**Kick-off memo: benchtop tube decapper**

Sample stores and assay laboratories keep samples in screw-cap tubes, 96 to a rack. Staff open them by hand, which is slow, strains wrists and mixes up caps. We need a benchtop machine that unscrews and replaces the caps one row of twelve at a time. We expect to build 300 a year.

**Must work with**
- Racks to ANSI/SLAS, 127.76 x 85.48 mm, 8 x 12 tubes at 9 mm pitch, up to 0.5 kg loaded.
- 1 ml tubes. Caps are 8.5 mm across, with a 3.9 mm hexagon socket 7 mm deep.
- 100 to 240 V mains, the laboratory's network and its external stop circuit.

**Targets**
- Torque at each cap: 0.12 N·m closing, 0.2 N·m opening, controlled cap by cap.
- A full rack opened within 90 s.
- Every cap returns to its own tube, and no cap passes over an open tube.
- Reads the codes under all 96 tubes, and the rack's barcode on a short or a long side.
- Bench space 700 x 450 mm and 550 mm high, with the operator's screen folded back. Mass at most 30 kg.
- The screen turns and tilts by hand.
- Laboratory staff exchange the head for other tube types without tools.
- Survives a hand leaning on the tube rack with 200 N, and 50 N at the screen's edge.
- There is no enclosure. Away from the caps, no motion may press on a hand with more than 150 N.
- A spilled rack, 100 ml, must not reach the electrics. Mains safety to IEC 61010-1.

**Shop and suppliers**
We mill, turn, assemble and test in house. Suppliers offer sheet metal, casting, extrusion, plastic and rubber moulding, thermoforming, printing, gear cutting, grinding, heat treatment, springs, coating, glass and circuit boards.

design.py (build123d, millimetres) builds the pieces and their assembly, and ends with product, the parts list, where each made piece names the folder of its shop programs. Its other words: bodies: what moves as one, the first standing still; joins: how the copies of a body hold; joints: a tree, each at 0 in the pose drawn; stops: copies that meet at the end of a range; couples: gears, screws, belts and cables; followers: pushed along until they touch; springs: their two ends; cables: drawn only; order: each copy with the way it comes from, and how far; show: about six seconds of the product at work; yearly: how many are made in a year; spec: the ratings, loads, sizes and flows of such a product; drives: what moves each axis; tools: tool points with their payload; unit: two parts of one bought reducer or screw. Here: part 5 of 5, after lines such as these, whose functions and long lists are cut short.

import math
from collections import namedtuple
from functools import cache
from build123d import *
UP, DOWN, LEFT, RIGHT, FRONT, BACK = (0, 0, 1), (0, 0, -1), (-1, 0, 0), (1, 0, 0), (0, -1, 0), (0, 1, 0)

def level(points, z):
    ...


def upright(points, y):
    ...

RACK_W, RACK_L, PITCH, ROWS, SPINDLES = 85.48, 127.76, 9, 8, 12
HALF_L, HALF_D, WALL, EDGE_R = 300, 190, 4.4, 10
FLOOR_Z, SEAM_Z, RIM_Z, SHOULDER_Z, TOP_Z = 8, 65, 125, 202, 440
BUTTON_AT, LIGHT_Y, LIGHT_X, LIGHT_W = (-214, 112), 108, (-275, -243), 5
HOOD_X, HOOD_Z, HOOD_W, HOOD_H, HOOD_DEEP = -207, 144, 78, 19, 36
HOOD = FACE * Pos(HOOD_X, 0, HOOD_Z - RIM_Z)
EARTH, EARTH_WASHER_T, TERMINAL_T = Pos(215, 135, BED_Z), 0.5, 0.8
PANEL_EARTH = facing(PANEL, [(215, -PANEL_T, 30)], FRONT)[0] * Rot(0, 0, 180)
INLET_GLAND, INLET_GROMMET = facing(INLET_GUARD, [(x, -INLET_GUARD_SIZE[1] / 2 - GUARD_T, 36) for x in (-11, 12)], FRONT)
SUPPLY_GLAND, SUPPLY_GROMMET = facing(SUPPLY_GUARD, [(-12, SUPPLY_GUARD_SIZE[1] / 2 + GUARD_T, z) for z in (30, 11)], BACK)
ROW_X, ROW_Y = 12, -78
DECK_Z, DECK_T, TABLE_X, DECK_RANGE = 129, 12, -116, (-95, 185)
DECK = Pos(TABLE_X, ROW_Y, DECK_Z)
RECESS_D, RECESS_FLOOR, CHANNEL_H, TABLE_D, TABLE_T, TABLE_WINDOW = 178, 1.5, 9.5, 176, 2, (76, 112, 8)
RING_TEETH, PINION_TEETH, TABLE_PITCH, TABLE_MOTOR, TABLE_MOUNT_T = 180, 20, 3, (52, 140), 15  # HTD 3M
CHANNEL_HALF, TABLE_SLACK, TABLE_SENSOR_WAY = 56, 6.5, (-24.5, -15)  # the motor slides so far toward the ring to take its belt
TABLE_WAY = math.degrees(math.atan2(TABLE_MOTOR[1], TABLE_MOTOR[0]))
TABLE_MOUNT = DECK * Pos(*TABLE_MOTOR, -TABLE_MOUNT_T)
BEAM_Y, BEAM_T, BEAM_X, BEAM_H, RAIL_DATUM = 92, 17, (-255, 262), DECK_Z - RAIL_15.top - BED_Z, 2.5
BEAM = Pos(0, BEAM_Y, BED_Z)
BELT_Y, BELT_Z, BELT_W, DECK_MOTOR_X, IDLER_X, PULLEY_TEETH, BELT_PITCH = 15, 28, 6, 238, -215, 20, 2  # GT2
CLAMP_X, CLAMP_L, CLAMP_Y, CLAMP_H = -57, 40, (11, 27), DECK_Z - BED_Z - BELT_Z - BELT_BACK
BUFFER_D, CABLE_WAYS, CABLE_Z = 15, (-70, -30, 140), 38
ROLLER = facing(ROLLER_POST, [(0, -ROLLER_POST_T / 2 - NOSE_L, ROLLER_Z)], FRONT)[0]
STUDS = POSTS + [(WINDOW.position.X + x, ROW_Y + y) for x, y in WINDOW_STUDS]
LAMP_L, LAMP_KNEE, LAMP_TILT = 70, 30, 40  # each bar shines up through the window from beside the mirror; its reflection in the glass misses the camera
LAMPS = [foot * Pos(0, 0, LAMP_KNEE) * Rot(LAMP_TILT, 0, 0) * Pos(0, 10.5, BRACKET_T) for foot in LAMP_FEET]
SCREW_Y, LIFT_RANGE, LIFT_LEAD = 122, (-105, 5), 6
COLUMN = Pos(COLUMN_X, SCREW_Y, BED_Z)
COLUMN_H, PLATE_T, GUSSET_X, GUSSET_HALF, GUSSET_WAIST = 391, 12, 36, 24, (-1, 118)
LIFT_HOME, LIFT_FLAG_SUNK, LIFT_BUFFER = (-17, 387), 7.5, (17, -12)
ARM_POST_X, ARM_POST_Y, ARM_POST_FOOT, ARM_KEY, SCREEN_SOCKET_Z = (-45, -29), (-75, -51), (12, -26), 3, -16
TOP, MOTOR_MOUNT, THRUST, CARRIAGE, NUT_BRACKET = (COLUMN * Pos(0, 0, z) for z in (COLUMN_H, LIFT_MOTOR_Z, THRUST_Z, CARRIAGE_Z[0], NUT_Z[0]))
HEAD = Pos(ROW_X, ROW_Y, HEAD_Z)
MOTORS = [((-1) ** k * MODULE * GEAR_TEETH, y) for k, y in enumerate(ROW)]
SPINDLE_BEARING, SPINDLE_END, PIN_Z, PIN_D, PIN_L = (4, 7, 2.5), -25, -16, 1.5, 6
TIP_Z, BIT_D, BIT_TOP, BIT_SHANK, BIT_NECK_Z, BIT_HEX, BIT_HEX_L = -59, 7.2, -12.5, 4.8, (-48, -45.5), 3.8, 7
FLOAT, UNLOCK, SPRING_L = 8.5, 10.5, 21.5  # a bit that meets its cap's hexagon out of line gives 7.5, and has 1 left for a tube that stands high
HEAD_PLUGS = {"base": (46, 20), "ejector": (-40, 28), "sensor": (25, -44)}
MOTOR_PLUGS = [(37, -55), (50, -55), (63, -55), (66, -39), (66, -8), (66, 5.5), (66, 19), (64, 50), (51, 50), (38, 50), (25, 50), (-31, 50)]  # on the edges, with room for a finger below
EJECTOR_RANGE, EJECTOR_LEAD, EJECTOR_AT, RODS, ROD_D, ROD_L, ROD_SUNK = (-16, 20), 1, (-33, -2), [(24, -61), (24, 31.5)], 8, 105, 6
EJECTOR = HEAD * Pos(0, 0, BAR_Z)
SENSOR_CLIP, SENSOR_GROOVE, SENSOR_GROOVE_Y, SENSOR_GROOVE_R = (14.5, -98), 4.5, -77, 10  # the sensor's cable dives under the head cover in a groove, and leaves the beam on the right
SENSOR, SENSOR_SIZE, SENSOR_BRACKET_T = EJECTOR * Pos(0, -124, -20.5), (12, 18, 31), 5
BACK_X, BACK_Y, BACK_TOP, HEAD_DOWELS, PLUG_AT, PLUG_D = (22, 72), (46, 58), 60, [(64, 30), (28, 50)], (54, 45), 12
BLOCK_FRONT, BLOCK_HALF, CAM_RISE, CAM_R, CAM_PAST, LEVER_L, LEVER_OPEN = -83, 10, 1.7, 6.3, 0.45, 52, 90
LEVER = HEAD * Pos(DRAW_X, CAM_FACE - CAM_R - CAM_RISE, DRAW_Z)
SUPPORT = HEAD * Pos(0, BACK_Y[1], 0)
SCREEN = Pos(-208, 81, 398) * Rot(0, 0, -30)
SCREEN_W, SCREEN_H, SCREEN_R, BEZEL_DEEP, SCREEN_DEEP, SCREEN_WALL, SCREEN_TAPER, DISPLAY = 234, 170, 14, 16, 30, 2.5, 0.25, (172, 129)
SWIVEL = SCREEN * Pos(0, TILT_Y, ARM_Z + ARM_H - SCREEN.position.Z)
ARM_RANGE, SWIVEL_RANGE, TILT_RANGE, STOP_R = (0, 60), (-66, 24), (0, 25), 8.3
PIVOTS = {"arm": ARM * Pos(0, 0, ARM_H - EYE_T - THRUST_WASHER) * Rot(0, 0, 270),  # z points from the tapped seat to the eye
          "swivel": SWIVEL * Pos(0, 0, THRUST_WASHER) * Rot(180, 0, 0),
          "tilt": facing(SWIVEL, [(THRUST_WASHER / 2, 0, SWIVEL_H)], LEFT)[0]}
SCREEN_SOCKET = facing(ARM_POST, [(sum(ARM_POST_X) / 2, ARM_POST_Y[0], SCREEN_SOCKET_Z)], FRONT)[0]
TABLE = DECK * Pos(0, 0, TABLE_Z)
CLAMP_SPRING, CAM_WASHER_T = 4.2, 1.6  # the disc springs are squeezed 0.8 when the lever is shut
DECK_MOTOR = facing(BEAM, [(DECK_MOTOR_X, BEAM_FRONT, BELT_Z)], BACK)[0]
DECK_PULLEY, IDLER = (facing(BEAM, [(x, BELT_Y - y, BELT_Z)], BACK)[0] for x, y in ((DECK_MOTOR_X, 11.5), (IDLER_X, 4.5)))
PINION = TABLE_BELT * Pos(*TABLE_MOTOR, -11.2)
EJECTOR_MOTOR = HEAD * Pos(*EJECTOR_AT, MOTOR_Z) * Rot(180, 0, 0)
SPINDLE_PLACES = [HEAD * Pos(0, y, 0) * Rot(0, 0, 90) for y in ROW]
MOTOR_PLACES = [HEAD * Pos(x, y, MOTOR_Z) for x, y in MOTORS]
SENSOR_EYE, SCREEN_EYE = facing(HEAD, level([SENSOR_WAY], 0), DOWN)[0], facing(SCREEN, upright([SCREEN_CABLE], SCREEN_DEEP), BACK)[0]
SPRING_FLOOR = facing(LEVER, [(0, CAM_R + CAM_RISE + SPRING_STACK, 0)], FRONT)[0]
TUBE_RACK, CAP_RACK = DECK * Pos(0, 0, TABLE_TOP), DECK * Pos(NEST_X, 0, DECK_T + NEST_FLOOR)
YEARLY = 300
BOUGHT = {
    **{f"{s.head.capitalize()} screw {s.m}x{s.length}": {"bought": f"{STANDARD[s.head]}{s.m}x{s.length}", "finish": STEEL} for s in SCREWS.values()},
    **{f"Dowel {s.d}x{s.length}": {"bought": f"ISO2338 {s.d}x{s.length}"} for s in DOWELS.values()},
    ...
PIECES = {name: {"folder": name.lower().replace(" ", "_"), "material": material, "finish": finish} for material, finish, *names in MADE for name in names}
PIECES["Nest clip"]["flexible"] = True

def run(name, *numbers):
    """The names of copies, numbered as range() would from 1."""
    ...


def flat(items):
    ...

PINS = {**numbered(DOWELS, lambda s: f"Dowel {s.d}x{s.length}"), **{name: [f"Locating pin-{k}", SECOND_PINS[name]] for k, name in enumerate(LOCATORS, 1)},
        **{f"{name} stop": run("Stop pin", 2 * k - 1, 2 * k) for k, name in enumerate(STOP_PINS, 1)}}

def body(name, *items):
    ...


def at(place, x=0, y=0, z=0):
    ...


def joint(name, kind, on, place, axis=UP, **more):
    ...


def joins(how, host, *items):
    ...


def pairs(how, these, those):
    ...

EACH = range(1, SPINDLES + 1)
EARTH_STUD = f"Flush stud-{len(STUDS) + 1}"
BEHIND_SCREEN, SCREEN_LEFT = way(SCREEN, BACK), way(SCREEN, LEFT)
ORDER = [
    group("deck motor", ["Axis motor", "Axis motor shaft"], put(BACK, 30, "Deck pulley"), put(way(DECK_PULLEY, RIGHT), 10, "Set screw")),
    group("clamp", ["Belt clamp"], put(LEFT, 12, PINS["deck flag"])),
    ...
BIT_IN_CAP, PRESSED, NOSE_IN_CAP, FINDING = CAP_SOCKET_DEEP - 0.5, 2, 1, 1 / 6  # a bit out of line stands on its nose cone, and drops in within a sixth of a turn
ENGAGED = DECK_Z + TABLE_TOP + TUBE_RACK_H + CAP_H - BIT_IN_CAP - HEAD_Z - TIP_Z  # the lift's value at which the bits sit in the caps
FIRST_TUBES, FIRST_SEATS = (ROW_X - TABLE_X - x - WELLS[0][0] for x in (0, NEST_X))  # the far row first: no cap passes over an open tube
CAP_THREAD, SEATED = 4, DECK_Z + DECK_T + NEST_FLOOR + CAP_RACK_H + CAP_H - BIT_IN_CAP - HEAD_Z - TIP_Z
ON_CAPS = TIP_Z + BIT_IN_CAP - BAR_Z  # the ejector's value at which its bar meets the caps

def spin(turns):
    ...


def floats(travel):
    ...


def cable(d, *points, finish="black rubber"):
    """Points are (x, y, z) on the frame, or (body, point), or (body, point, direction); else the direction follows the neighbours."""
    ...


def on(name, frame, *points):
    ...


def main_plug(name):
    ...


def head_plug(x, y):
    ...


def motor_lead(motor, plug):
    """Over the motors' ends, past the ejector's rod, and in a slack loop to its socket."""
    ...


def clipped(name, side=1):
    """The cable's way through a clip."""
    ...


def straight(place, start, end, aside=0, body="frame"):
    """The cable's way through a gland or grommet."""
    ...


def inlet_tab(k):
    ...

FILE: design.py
def through_beam(k, offset=0):
    return [(CABLE_WAYS[k] + offset, BEAM_Y + y, CABLE_Z) for y in (-14, 16)]


product = {
    "name": "Benchtop screw-cap tube decapper",
    "yearly": YEARLY,

    "pieces": {**PIECES, **BOUGHT},
    "bodies": {
        "frame": ["Chassis-1"],
        "deck": body("deck", "Deck", run("Deck block", 2), "Belt clamp", "Belt plate", "Table bearing inner", "Clamp ring", "Table sensor", "Table mount", "Table motor", "Table belt",
                     "Cap nest", run("Nest clip", 4), "Cap rack", PINS["nest"]),
        "deck pulley": flat(["Axis motor shaft", "Deck pulley", "Set screw"]),
        "idler": ["Idler-1"],
        "roller": flat(["Roller", "Roller bearing outer"]),
        "turntable": body("turntable", "Turntable", "Ring pulley", "Table bearing outer", run("Corner guide", 4), run("Table magnet", 2), "Tube rack", "Capped tubes"),
        "table pinion": flat(["Table motor shaft", "Table pinion", "Set screw-2"]),
        "lift": body("lift", "Carriage", run("Lift block", 4), "Nut bracket", "Lift nut", "Head support", "Head socket", "Head plug", "Lock pin", "Base plate", "Bearing plate",
                     "Motor plate", run("Spacer", 8), "Back plate", run("Pillar", 4), "Head board", run("Spindle bearing outer", 2 * SPINDLES), run("Spindle motor", SPINDLES),
                     run("Motor bearing outer", SPINDLES), "Sensor grommet", "Ejector motor", run("Rod bush", 2), "Lever block", "Draw bar", "Clamp spring", "Left head cover", "Right head cover", PINS["head"], PINS["support"]),
        "lift screw": flat(["Lead screw", "Axis motor shaft-2", "Coupling", "Lock nut", run("Thrust bearing inner", 2), "Top bearing inner"]),
        "ejector": body("ejector", "Ejector bar", "Ejector beam", run("Ejector rod", 2), run("Rod clip", 4), "Ejector nut", "Magnet", "Sensor bracket", "Cap sensor"),
        "ejector screw": ["Ejector screw-1"],
        **{f"spindle {k}": [f"Spindle-{k}", f"Spindle gear-{k}", f"Cross pin-{k}", f"Float clip-{k}", f"Float spring-{k}", f"Spindle bearing inner-{k}", f"Spindle bearing inner-{SPINDLES + k}"] for k in EACH},
        **{f"bit {k}": [f"Bit-{k}", f"Grip ring-{k}"] for k in EACH},
        **{f"motor {k}": [f"Spindle motor shaft-{k}", f"Motor gear-{k}", f"Gear screw-{k}", f"Motor bearing inner-{k}"] for k in EACH},
        "lever": flat(["Lever", "Lever pin"]),
        "cam washer": ["Cam washer-1"],
        "arm": body("arm", "Arm"),
        "swivel": body("swivel", "Swivel post", run("Friction washer", 2), run("Pivot spring", 2), run("Pivot screw", 2), PINS["swivel stop"], PINS["tilt stop"]),
        "screen": body("screen", "Screen bezel", "Screen back", "Tilt lug", "Touch display", "Panel computer", "Grommet"),
    },
    # Threadlocker holds the shoulder screws, the set screws, the lock nut and the screws of all motors. Glue on a bearing's ring is retaining compound.
    "joins": [
        *joins("press", "Rail beam", PINS["beam"]), *joins("press", "Column plate", PINS["column"]), *joins("press", "Well cover", run("Flush stud", len(STUDS))),
        *joins("press", "Rear panel", run("Clinch nut", 8), run("Standoff", 6), EARTH_STUD), *joins("press", "Inlet cover", run("Clinch nut", 9, 10)),
        *joins("glue", "Well cover", "Spill lip"), *joins("glue", "Window frame", "Window"), *joins("glue", "Mirror bracket", "Mirror"), *pairs("glue", [run("Light bar", 2)], [run("Lamp bracket", 2)]),
        *joins("glue", "Upper shell", "Light guide", "Well seal"), *joins("glue", "Light guide", "Status lamp"), *joins("glue", "Hood", "Side code scanner", "Hood pane"),
        *joins("glue", "Screen bezel", "Touch display"), *joins("glue", "Deck", "Table sensor"), *joins("glue", "Ring pulley", run("Table magnet", 2)), *joins("glue", "Ejector rod-2", "Magnet"),
        *joins("snap", "Roller", "Roller bearing outer"), *joins("glue", "Ring pulley", "Table bearing outer"), *joins("press", "Top plate", "Top bearing outer"),
        *joins("glue", "Lead screw", "Top bearing inner"), *joins("clamp", "Coupling", "Lead screw", "Axis motor shaft-2"),
        *joins("press", "Belt clamp", PINS["deck flag"]), *joins("press", "Nut bracket", PINS["lift flag"]), *joins("press", "Head support", PINS["head"]),
        *joins("press", "Base plate", PINS["stack"], run("Spindle bearing outer", SPINDLES)), *joins("glue", "Base plate", run("Rod bush", 2)),
        *joins("press", "Bearing plate", run("Spindle bearing outer", SPINDLES + 1, 2 * SPINDLES), run("Motor bearing outer", SPINDLES)), *joins("press", "Lever block", PINS["keeper"]),
        *joins("press", "Deck", PINS["nest"], PINS["deck datum"]), *joins("press", "Carriage", PINS["support"], PINS["lift datum"]), *joins("press", "Column plate", PINS["gusset"]),
        *pairs("glue", [run("Spindle bearing inner", 2 * SPINDLES)], [run("Spindle", SPINDLES)] * 2), *pairs("press", [run("Cross pin", SPINDLES)], [run("Spindle", SPINDLES)]),
        *pairs("press", [run("Spindle gear", SPINDLES)], [run("Spindle", SPINDLES)]), *pairs("glue", [run("Motor bearing inner", SPINDLES)], [run("Spindle motor shaft", SPINDLES)]),
        *joins("press", "Lever", "Lever pin"), *joins("press", "Arm bracket", "Arm pin", PINS["arm stop"]), *joins("press", "Swivel post", PINS["swivel stop"], PINS["tilt stop"]),
        ["Lock pin-1", "Head support-1", "snap"], *pairs("snap", ["Grommet", "Sensor grommet", run("Cover grommet", 2)], ["Screen back", "Base plate", "Inlet cover", "Supply cover"]),
        ["Cap rack-1", "Cap nest-1", "rests"], ["Tube rack-1", "Turntable-1", "rests"], ["Capped tubes-1", "Tube rack-1", "rests"],
    ],
    "joints": [
        joint("deck", "slide", "frame", BEAM * Pos(CLAMP_X, 0, BEAM_H), RIGHT, range=DECK_RANGE),
        joint("deck pulley", "hinge", "frame", DECK_MOTOR), joint("idler", "hinge", "frame", IDLER), joint("roller", "hinge", "frame", ROLLER),
        joint("turntable", "hinge", "deck", TABLE, range=(0, 90)), joint("table pinion", "hinge", "deck", PINION),
        joint("lift", "slide", "frame", CARRIAGE, range=LIFT_RANGE), joint("lift screw", "hinge", "frame", THRUST),  # the lowest 32 are for racks of short tubes
        joint("ejector", "slide", "lift", EJECTOR, range=EJECTOR_RANGE), joint("ejector screw", "hinge", "lift", EJECTOR_MOTOR, DOWN),
        *[joint(f"spindle {k}", "hinge", "lift", place) for k, place in zip(EACH, SPINDLE_PLACES)],
        *[joint(f"bit {k}", "slide", f"spindle {k}", place * Pos(0, 0, PIN_Z), range=(0, FLOAT)) for k, place in zip(EACH, SPINDLE_PLACES)],
        *[joint(f"motor {k}", "hinge", "lift", place) for k, place in zip(EACH, MOTOR_PLACES)],
        joint("lever", "hinge", "lift", LEVER, LEFT, range=(0, LEVER_OPEN), holds_by=["Cam washer-1", "Lever-1"]),
        joint("cam washer", "slide", "lift", SPRING_FLOOR, range=(-0.1, CAM_RISE - CAM_PAST)),  # the springs are slack after 0.8; the rest is play that frees the lock pin
        joint("arm", "hinge", "frame", PIVOTS["arm"], range=ARM_RANGE, holds_by=["Arm washer-1", "Arm-1"]),
        joint("swivel", "hinge", "arm", SWIVEL, range=SWIVEL_RANGE, holds_by=["Friction washer-1", "Arm-1"]),
        joint("screen", "hinge", "swivel", PIVOTS["tilt"], range=TILT_RANGE, holds_by=["Friction washer-2", "Tilt lug-1"]),
    ],
    "stops": [
        *[{"joint": "deck", "at": v, "between": [f"Deck block-{k}", f"Deck buffer-{k}"]} for k, v in enumerate(DECK_RANGE, 1)],
        *[{"joint": "lift", "at": v, "between": ["Nut bracket-1", f"Lift buffer-{k}"]} for k, v in enumerate(LIFT_RANGE, 1)],
        {"joint": "ejector", "at": EJECTOR_RANGE[0], "between": ["Rod clip-1", "Rod bush-1"]}, {"joint": "ejector", "at": EJECTOR_RANGE[1], "between": ["Rod clip-3", "Base plate-1"]},
        *[{"joint": f"bit {k}", "at": v, "between": [f"Bit-{k}", f"{stop}-{k}"]} for k in EACH for v, stop in ((0, "Cross pin"), (FLOAT, "Float clip"))],
        *[{"joint": name, "at": v, "between": [eye, PINS[stop][1]]} for name, eye, stop, limits in (
            ("arm", "Arm-1", "arm stop", ARM_RANGE), ("swivel", "Arm-1", "swivel stop", SWIVEL_RANGE), ("screen", "Tilt lug-1", "tilt stop", TILT_RANGE)) for v in limits],
    ],
    "couples": [  # the belt clamp is no wheel: it rides on the belt's upper run
        {"follows": "deck pulley", "drive": "deck", "ratio": 360 / (PULLEY_TEETH * BELT_PITCH), "between": ["Deck pulley-1", "Belt clamp-1"], "belt": "Deck belt-1"},
        {"follows": "idler", "drive": "deck pulley", "between": ["Idler-1", "Deck pulley-1"], "belt": "Deck belt-1"},
        {"follows": "roller", "drive": "deck", "between": ["Roller-1", "Deck-1"], "friction": True},
        {"follows": "table pinion", "drive": "turntable", "between": ["Table pinion-1", "Ring pulley-1"], "belt": "Table belt-1"},
        {"follows": "lift screw", "drive": "lift", "ratio": -360 / LIFT_LEAD, "between": ["Lead screw-1", "Lift nut-1"], "unit": True},
        {"follows": "ejector screw", "drive": "ejector", "ratio": -360 / EJECTOR_LEAD, "between": ["Ejector screw-1", "Ejector nut-1"], "unit": True},
        *[{"follows": f"motor {k}", "drive": f"spindle {k}", "ratio": -1, "between": [f"Motor gear-{k}", f"Spindle gear-{k}"]} for k in EACH],
    ],
    "springs": [{"copy": f"Float spring-{k}", "from": [f"spindle {k}", at(place, z=SPINDLE_END)], "to": [f"bit {k}", at(place, z=SPINDLE_END - SPRING_L)]}
                for k, place in zip(EACH, SPINDLE_PLACES)]
    + [{"copy": "Clamp spring-1", "from": ["lift", at(SPRING_FLOOR)], "to": ["cam washer", at(SPRING_FLOOR, z=CLAMP_SPRING)]}],
    "followers": [{"joint": "cam washer", "between": ["Cam washer-1", "Lever-1"], "toward": 1}],
    # The steppers give these forces at working speed; at top speed, which is for travel, the lead screws give about half
    # The lift's screw turns at 800 rpm for 80 mm/s. The controller lowers its current to 100 N until the bits are over the caps, and stops on a following error.
    # The turntable's motor keeps its full current and holds 4.9 N m, twice the 2.4 N m of twelve spindles at their peak.
    "drives": [
        {"joint": "deck", "by": ["Axis motor-1", "Axis motor shaft-1"], "rated": 50, "peak": 80, "speed": 200},
        {"joint": "turntable", "by": ["Table motor-1", "Table motor shaft-1"], "rated": 2.5, "peak": 4.5, "speed": 90},
        {"joint": "lift", "by": ["Axis motor-2", "Axis motor shaft-2"], "rated": 200, "peak": 300, "speed": 80},
        {"joint": "ejector", "by": ["Ejector motor-1", "Ejector screw-1"], "rated": 100, "peak": 120, "speed": 20},
        *[{"joint": f"spindle {k}", "by": [f"Spindle motor-{k}", f"Spindle motor shaft-{k}"], "rated": 0.12, "peak": 0.2, "speed": 900} for k in EACH],
    ],
    "tools": [{"on": "Turntable-1", "at": at(TUBE_RACK), "payload_kg": 0.5}, {"on": "Cap nest-1", "at": at(CAP_RACK), "payload_kg": 0.5},
              {"on": "Bit-1", "at": at(SPINDLE_PLACES[0], z=TIP_Z), "payload_kg": 0.002}],
    # Mains, 100-240 V: inlet (filter, fuse T2A, two-pole switch) -> power supply; earth -> its own screw in the bare chassis, its own stud in the rear panel, and the power supply.
    #   The inlet's tabs and the supply's terminals lie under uncoated metal covers, which their screws earth; between the covers' glands the cable is sheathed.
    # 24 V, 6.5 A: power supply -> main board, which feeds the fan, light bars, status lamp, button ring and panel computer (RS-485 in the screen cable, with a TVS array at its socket).
    # Stop loop, 24 V: a link in the head's plug, the stop socket (bridged by its plug) and the NC contact of the button on the shoulder. It feeds the coil of relay K1, which holds
    #   itself by its second pole and so stays off until the controller starts it anew; it also enables the stepper drivers and precharges the motor rail. The controller reads loop and rail.
    # 24 V motor rail, 5 A: behind K1. It feeds
    #   three TMC2226 on the main board, their currents set by UART: deck, lift and table motor, 2 A each, each with its encoder in its cable, the last also with the table sensor;
    #   the head cable (CAN): twelve DRV8870 with current limits, 0.3 A each, with encoder inputs, and a TMC2226 for the ejector, 0.67 A.
    # 5 V, 2 A, and 3.3 V from the main board: controller, home sensors, encoders (read through dividers), side code scanner. The head board makes its own 3.3 V, and feeds the cap sensor with 24 V.
    # The laboratory's PC feeds and reads the camera through the USB socket.
    # No axis has a brake: the ejector's screw locks itself; the head's weight puts 0.015 N m on the lift's screw, which the nut's preload and the motor's detent hold with 0.04, and a hand can push it up.
    "cables": [
        cable(6, inlet_tab(1), *straight(INLET_GLAND, -7, 21), (189, 136, 38), *clipped("mains"), (143, 121, 34), *through_beam(2, -6)[::-1], (120, 44, 41), (92, 14, 53), *straight(SUPPLY_GLAND, 21, -7),
              (88, -52, 56), (101, -61, 55)),
        cable(3, inlet_tab(1), (215, 144, 102), *straight(INLET_GROMMET, -5, 4, -1.5), (229, 141, 61), (248, 137, 55), (257, 135, 44), *on("frame", EARTH, (36, 0, 6), (17, 0, 2.5)), finish="#7fb52a plastic"),
        cable(3, inlet_tab(1), (213, 143, 102), *straight(INLET_GROMMET, -5, 4, 1.5), (214, 149, 58), (200, 154, 48), (182, 155, 46), (176, 166, 52), *on("frame", PANEL_EARTH, (29, 0, 4), (17, 0, 2.5)),
              finish="#7fb52a plastic"),
        cable(5, (101, -108.5, 55), (88, -101, 52), (82, -84, 45), (83, -58, 38), *straight(SUPPLY_GROMMET, -6, 5), (75, -2, 36), (50, 17, 34), (5, 36, 33), (-18, 54, 37), *through_beam(1, 9), (-42, 128, 44),
              (-80, 132, 50), *main_plug("supply"), finish="red plastic"),
        cable(5, (217, 45, 55), (195, 45, 50), (155, 55, 39), *through_beam(2, 6), (145, 126, 43), (132, 152, 36), (100, 168, 36), (0, 168, 36), (-60, 150, 36), (-112, 130, 45), *main_plug("deck motor")),
        cable(5, (47, 143, 152), (45, 158, 152), (25, 168, 154), (-25, 150, 162), (-80, 130, 158), *main_plug("lift motor")),
        cable(6, *on("deck", TABLE_MOUNT, (-21, -9, -4)), *clipped("table", -1), ("deck", at(TABLE_MOUNT, -105, -9, -4), LEFT), ("frame", (-200, 49, 31), RIGHT), *clipped("table loop"),
              (-73, 58, 33), *through_beam(0), (-88, 125, 33), (-140, 126, 36), (-166, 134, 54), *main_plug("table")),
        cable(2.5, *on("deck", DECK * Rot(0, 0, TABLE_WAY), (RECESS_D / 2 + 5.5, 0, 7), (110, 7, 6)), *on("deck", TABLE_MOUNT, *level([TABLE_SENSOR_WAY], TABLE_MOUNT_T), *level([TABLE_SENSOR_WAY], -3), (-22, -14, -24))),
        cable(2.5, (-184.5, 105, 95), (-196, 110, 95), (-196, 128, 112), *main_plug("deck home")),
        cable(2.5, *on("frame", COLUMN, *upright([LIFT_HOME], GUSSET_HALF), *upright([LIFT_HOME], GUSSET_HALF + PLATE_T - 1)), (30, 164, 405), (30, 164, 370), (25, 166, 200), (-20, 160, 178), (-140, 135, 165), *main_plug("lift home")),
        cable(6, *on("lift", SUPPORT, (*PLUG_AT[:1], 20, PLUG_AT[1]), (46, 30, 43)), *clipped("head", -1), ("lift", at(SUPPORT, 39, 68, 22), DOWN), ("lift", at(SUPPORT, 37, 68, -35), DOWN),
              ("frame", (-2, 62, 235), UP), *clipped("head loop"), (-2, 62, 395), (-2, 80, 413), (-2, 126, 413), (-2, 146, 392),
              (-3, 148, 350), (-3, 148, 260), (-5, 148, 215), (-28, 140, 178), (-115, 128, 158), *main_plug("head")),
        # The screen's cable has a loop behind the screen, for swivel and tilt, and one under the arm's root.
        cable(4, *on("screen", SCREEN, (30, 17, -30), (33, 17, -41)), *straight(SCREEN_EYE, -6, 4, body="screen"), *on("screen", SCREEN, (37, 50, -38), (42, 58, -18), (44, 60, 6)),
              ("arm", (-126, 122, 420)), ("arm", (-112, 138, 412)), ("arm", (-116, 142, 385)), ("arm", (-118, 136, 358)), *clipped("forearm", -1), ("arm", (-54, 118, 339)), ("arm", (-37, 110, 339)), ("arm", (-30, 91, 339)),
              *clipped("arm", -1), (-27, 47, 334), (-19, 35, 323), (-10, 20, 315), (-3, 9, 304), (2, 10, 291), (6, 20, 285), (9, 31, 290), ("frame", at(SCREEN_SOCKET, 0, -5.5, 11.7), UP)),
        cable(4, ("frame", at(SCREEN_SOCKET, z=-ARM_POST_FOOT[0])), (10, 68, 300), (9, 62, 280), (4, 50, 250), (-10, 50, 218), (-35, 56, 185), (-70, 110, 180), (-160, 130, 165), *main_plug("screen")),
        cable(3, *on("frame", HOOD, (0, -1.5, HOOD_H / 2), (0, 14, HOOD_H / 2)), (-200, 116, 153), (-191, 134, 125), (-186, 128, 52), (-189, 138, 39), *main_plug("scanner")),
        cable(4, (*BUTTON_AT, SHOULDER_Z - 30), (*BUTTON_AT, 160), (-214, 132, 135), (-211, 128, 52), (-208, 138, 39), *main_plug("button")),
        cable(2, (-254, LIGHT_Y, 179), (-246, 114, 166), (-220, 134, 135), (-216, 129, 52), (-212, 139, 39), *main_plug("button")),
        *[cable(2.5, ("frame", at(LAMPS[k], side * LAMP_L / 2, 0, 2.5)), *course, (-62, 6 - 4 * k, 31), (-42 + 3 * k, 40, 36), *through_beam(1, 4 * k - 9), (-62, 116 + 3 * k, 44), (-140, 120 + 3 * k, 45),
                (-198, 136, 100), *main_plug("lights")) for k, side, course in ((0, 1, [(-160, -3, 58), (-135, -8, 32)]), (1, -1, [(-160, -150, 58), (-146, -142, 45), (-141, -122, 33), (-140, -95, 31), (-140, -55, 31), (-128, -22, 31)]))],
        cable(4, (30, ROW_Y, 72), (48, ROW_Y + 3, 71), (58, -45, 52), (45, 0, 34), (-8, 30, 32), (-26, 52, 37), *through_beam(1, 2), (-36, 122, 55), (-46, 128, 95), (-45, 145, 114), (-45, 161, 115)),
        cable(4, (-45, 161, 85), (-46, 143, 86), (-66, 127, 104), *main_plug("ethernet"), finish="grey plastic"),
        cable(2.5, (-45, 161, 143), (-48, 146, 141), (-68, 138, 116), *main_plug("stop")),
        cable(2.5, (122, 166, 90), (100, 170, 82), (0, 170, 68), (-30, 152, 66), (-68, 140, 76), *main_plug("fan")),
        cable(4, *on("lift", HEAD, (PLUG_AT[0], 44, PLUG_AT[1]), (54, 32, 48), (48, 21, 66)), *head_plug(*HEAD_PLUGS["base"])),
        cable(2.5, *on("lift", HEAD, (-40, 12, 85), (-40, 21, 87)), *head_plug(*HEAD_PLUGS["ejector"])),
        # The cap sensor's cable is clipped on the ejector's beam and in the head, and flexes in a loop under the head between them.
        cable(3, *on("ejector", SENSOR, (0, 2, 15.5), (0, 2, 28), (1.5, 3.5, 38), (7, 10, 44)), *clipped("sensor"),
              *on("ejector", EJECTOR, (14.8, -86, 18.8), (17.8, -80, 16.7), (25, SENSOR_GROOVE_Y, 16.2), (42, -74, 16), (58, -62, 13)),
              *on("lift", HEAD, (69, -45, -35), (70, -30, -32), (63, -26, -19)), *straight(SENSOR_EYE, 4, -6, body="lift"), *clipped("sensor loop"),
              *on("lift", HEAD, (54, -32, 56), (30, -42, 80)), *head_plug(*HEAD_PLUGS["sensor"])),
        *[motor_lead(motor, plug) for motor, plug in zip(MOTORS, MOTOR_PLUGS)],
    ],
    "order": ORDER,
    "show": [
        {"move": {"deck": FIRST_TUBES}, "seconds": 1, "light": True},
        {"move": {"lift": ENGAGED + BIT_IN_CAP - NOSE_IN_CAP}, "seconds": 1},
        {"move": {"lift": ENGAGED - PRESSED, **floats(BIT_IN_CAP - NOSE_IN_CAP + PRESSED)}, "seconds": 0.2},
        {"move": {**spin(FINDING), **floats(PRESSED)}, "seconds": 0.2},
        {"move": {"lift": ENGAGED - PRESSED + CAP_THREAD, **spin(FINDING + 2)}, "seconds": 0.9, "steady": True},
        {"move": {"lift": -30, **floats(0)}, "seconds": 0.6},
        {"move": {"deck": FIRST_SEATS}, "seconds": 0.9},
        {"move": {"lift": SEATED, "ejector": ON_CAPS}, "seconds": 0.6},
        {"move": {"lift": SEATED + ON_CAPS - EJECTOR_RANGE[0], "ejector": EJECTOR_RANGE[0]}, "seconds": 0.4},
        {"move": {"lift": 0, "ejector": 0}, "seconds": 0.8},
        {"move": {"deck": 0, "turntable": 90}, "seconds": 1},
    ],
    # The depth is the base's: the cap sensor stands 21 out in front of it
    "spec": {"size": [None, 2 * HALF_D, None], "grams": 24000, "volts": 230, "watts": 140,
             "loads": [{"on": "Turntable-1", "newtons": 200, "way": list(DOWN), "at": at(TUBE_RACK, RACK_W / 2, RACK_L / 2 - 4)},
                       {"on": "Screen bezel-1", "newtons": 50, "way": BEHIND_SCREEN, "at": at(SCREEN, 15 - SCREEN_W / 2)},
                       {"on": "Screen bezel-1", "newtons": 50, "way": list(DOWN), "at": at(SCREEN, 15 - SCREEN_W / 2, BEZEL_DEEP / 2, SCREEN_H / 2)}]},
}
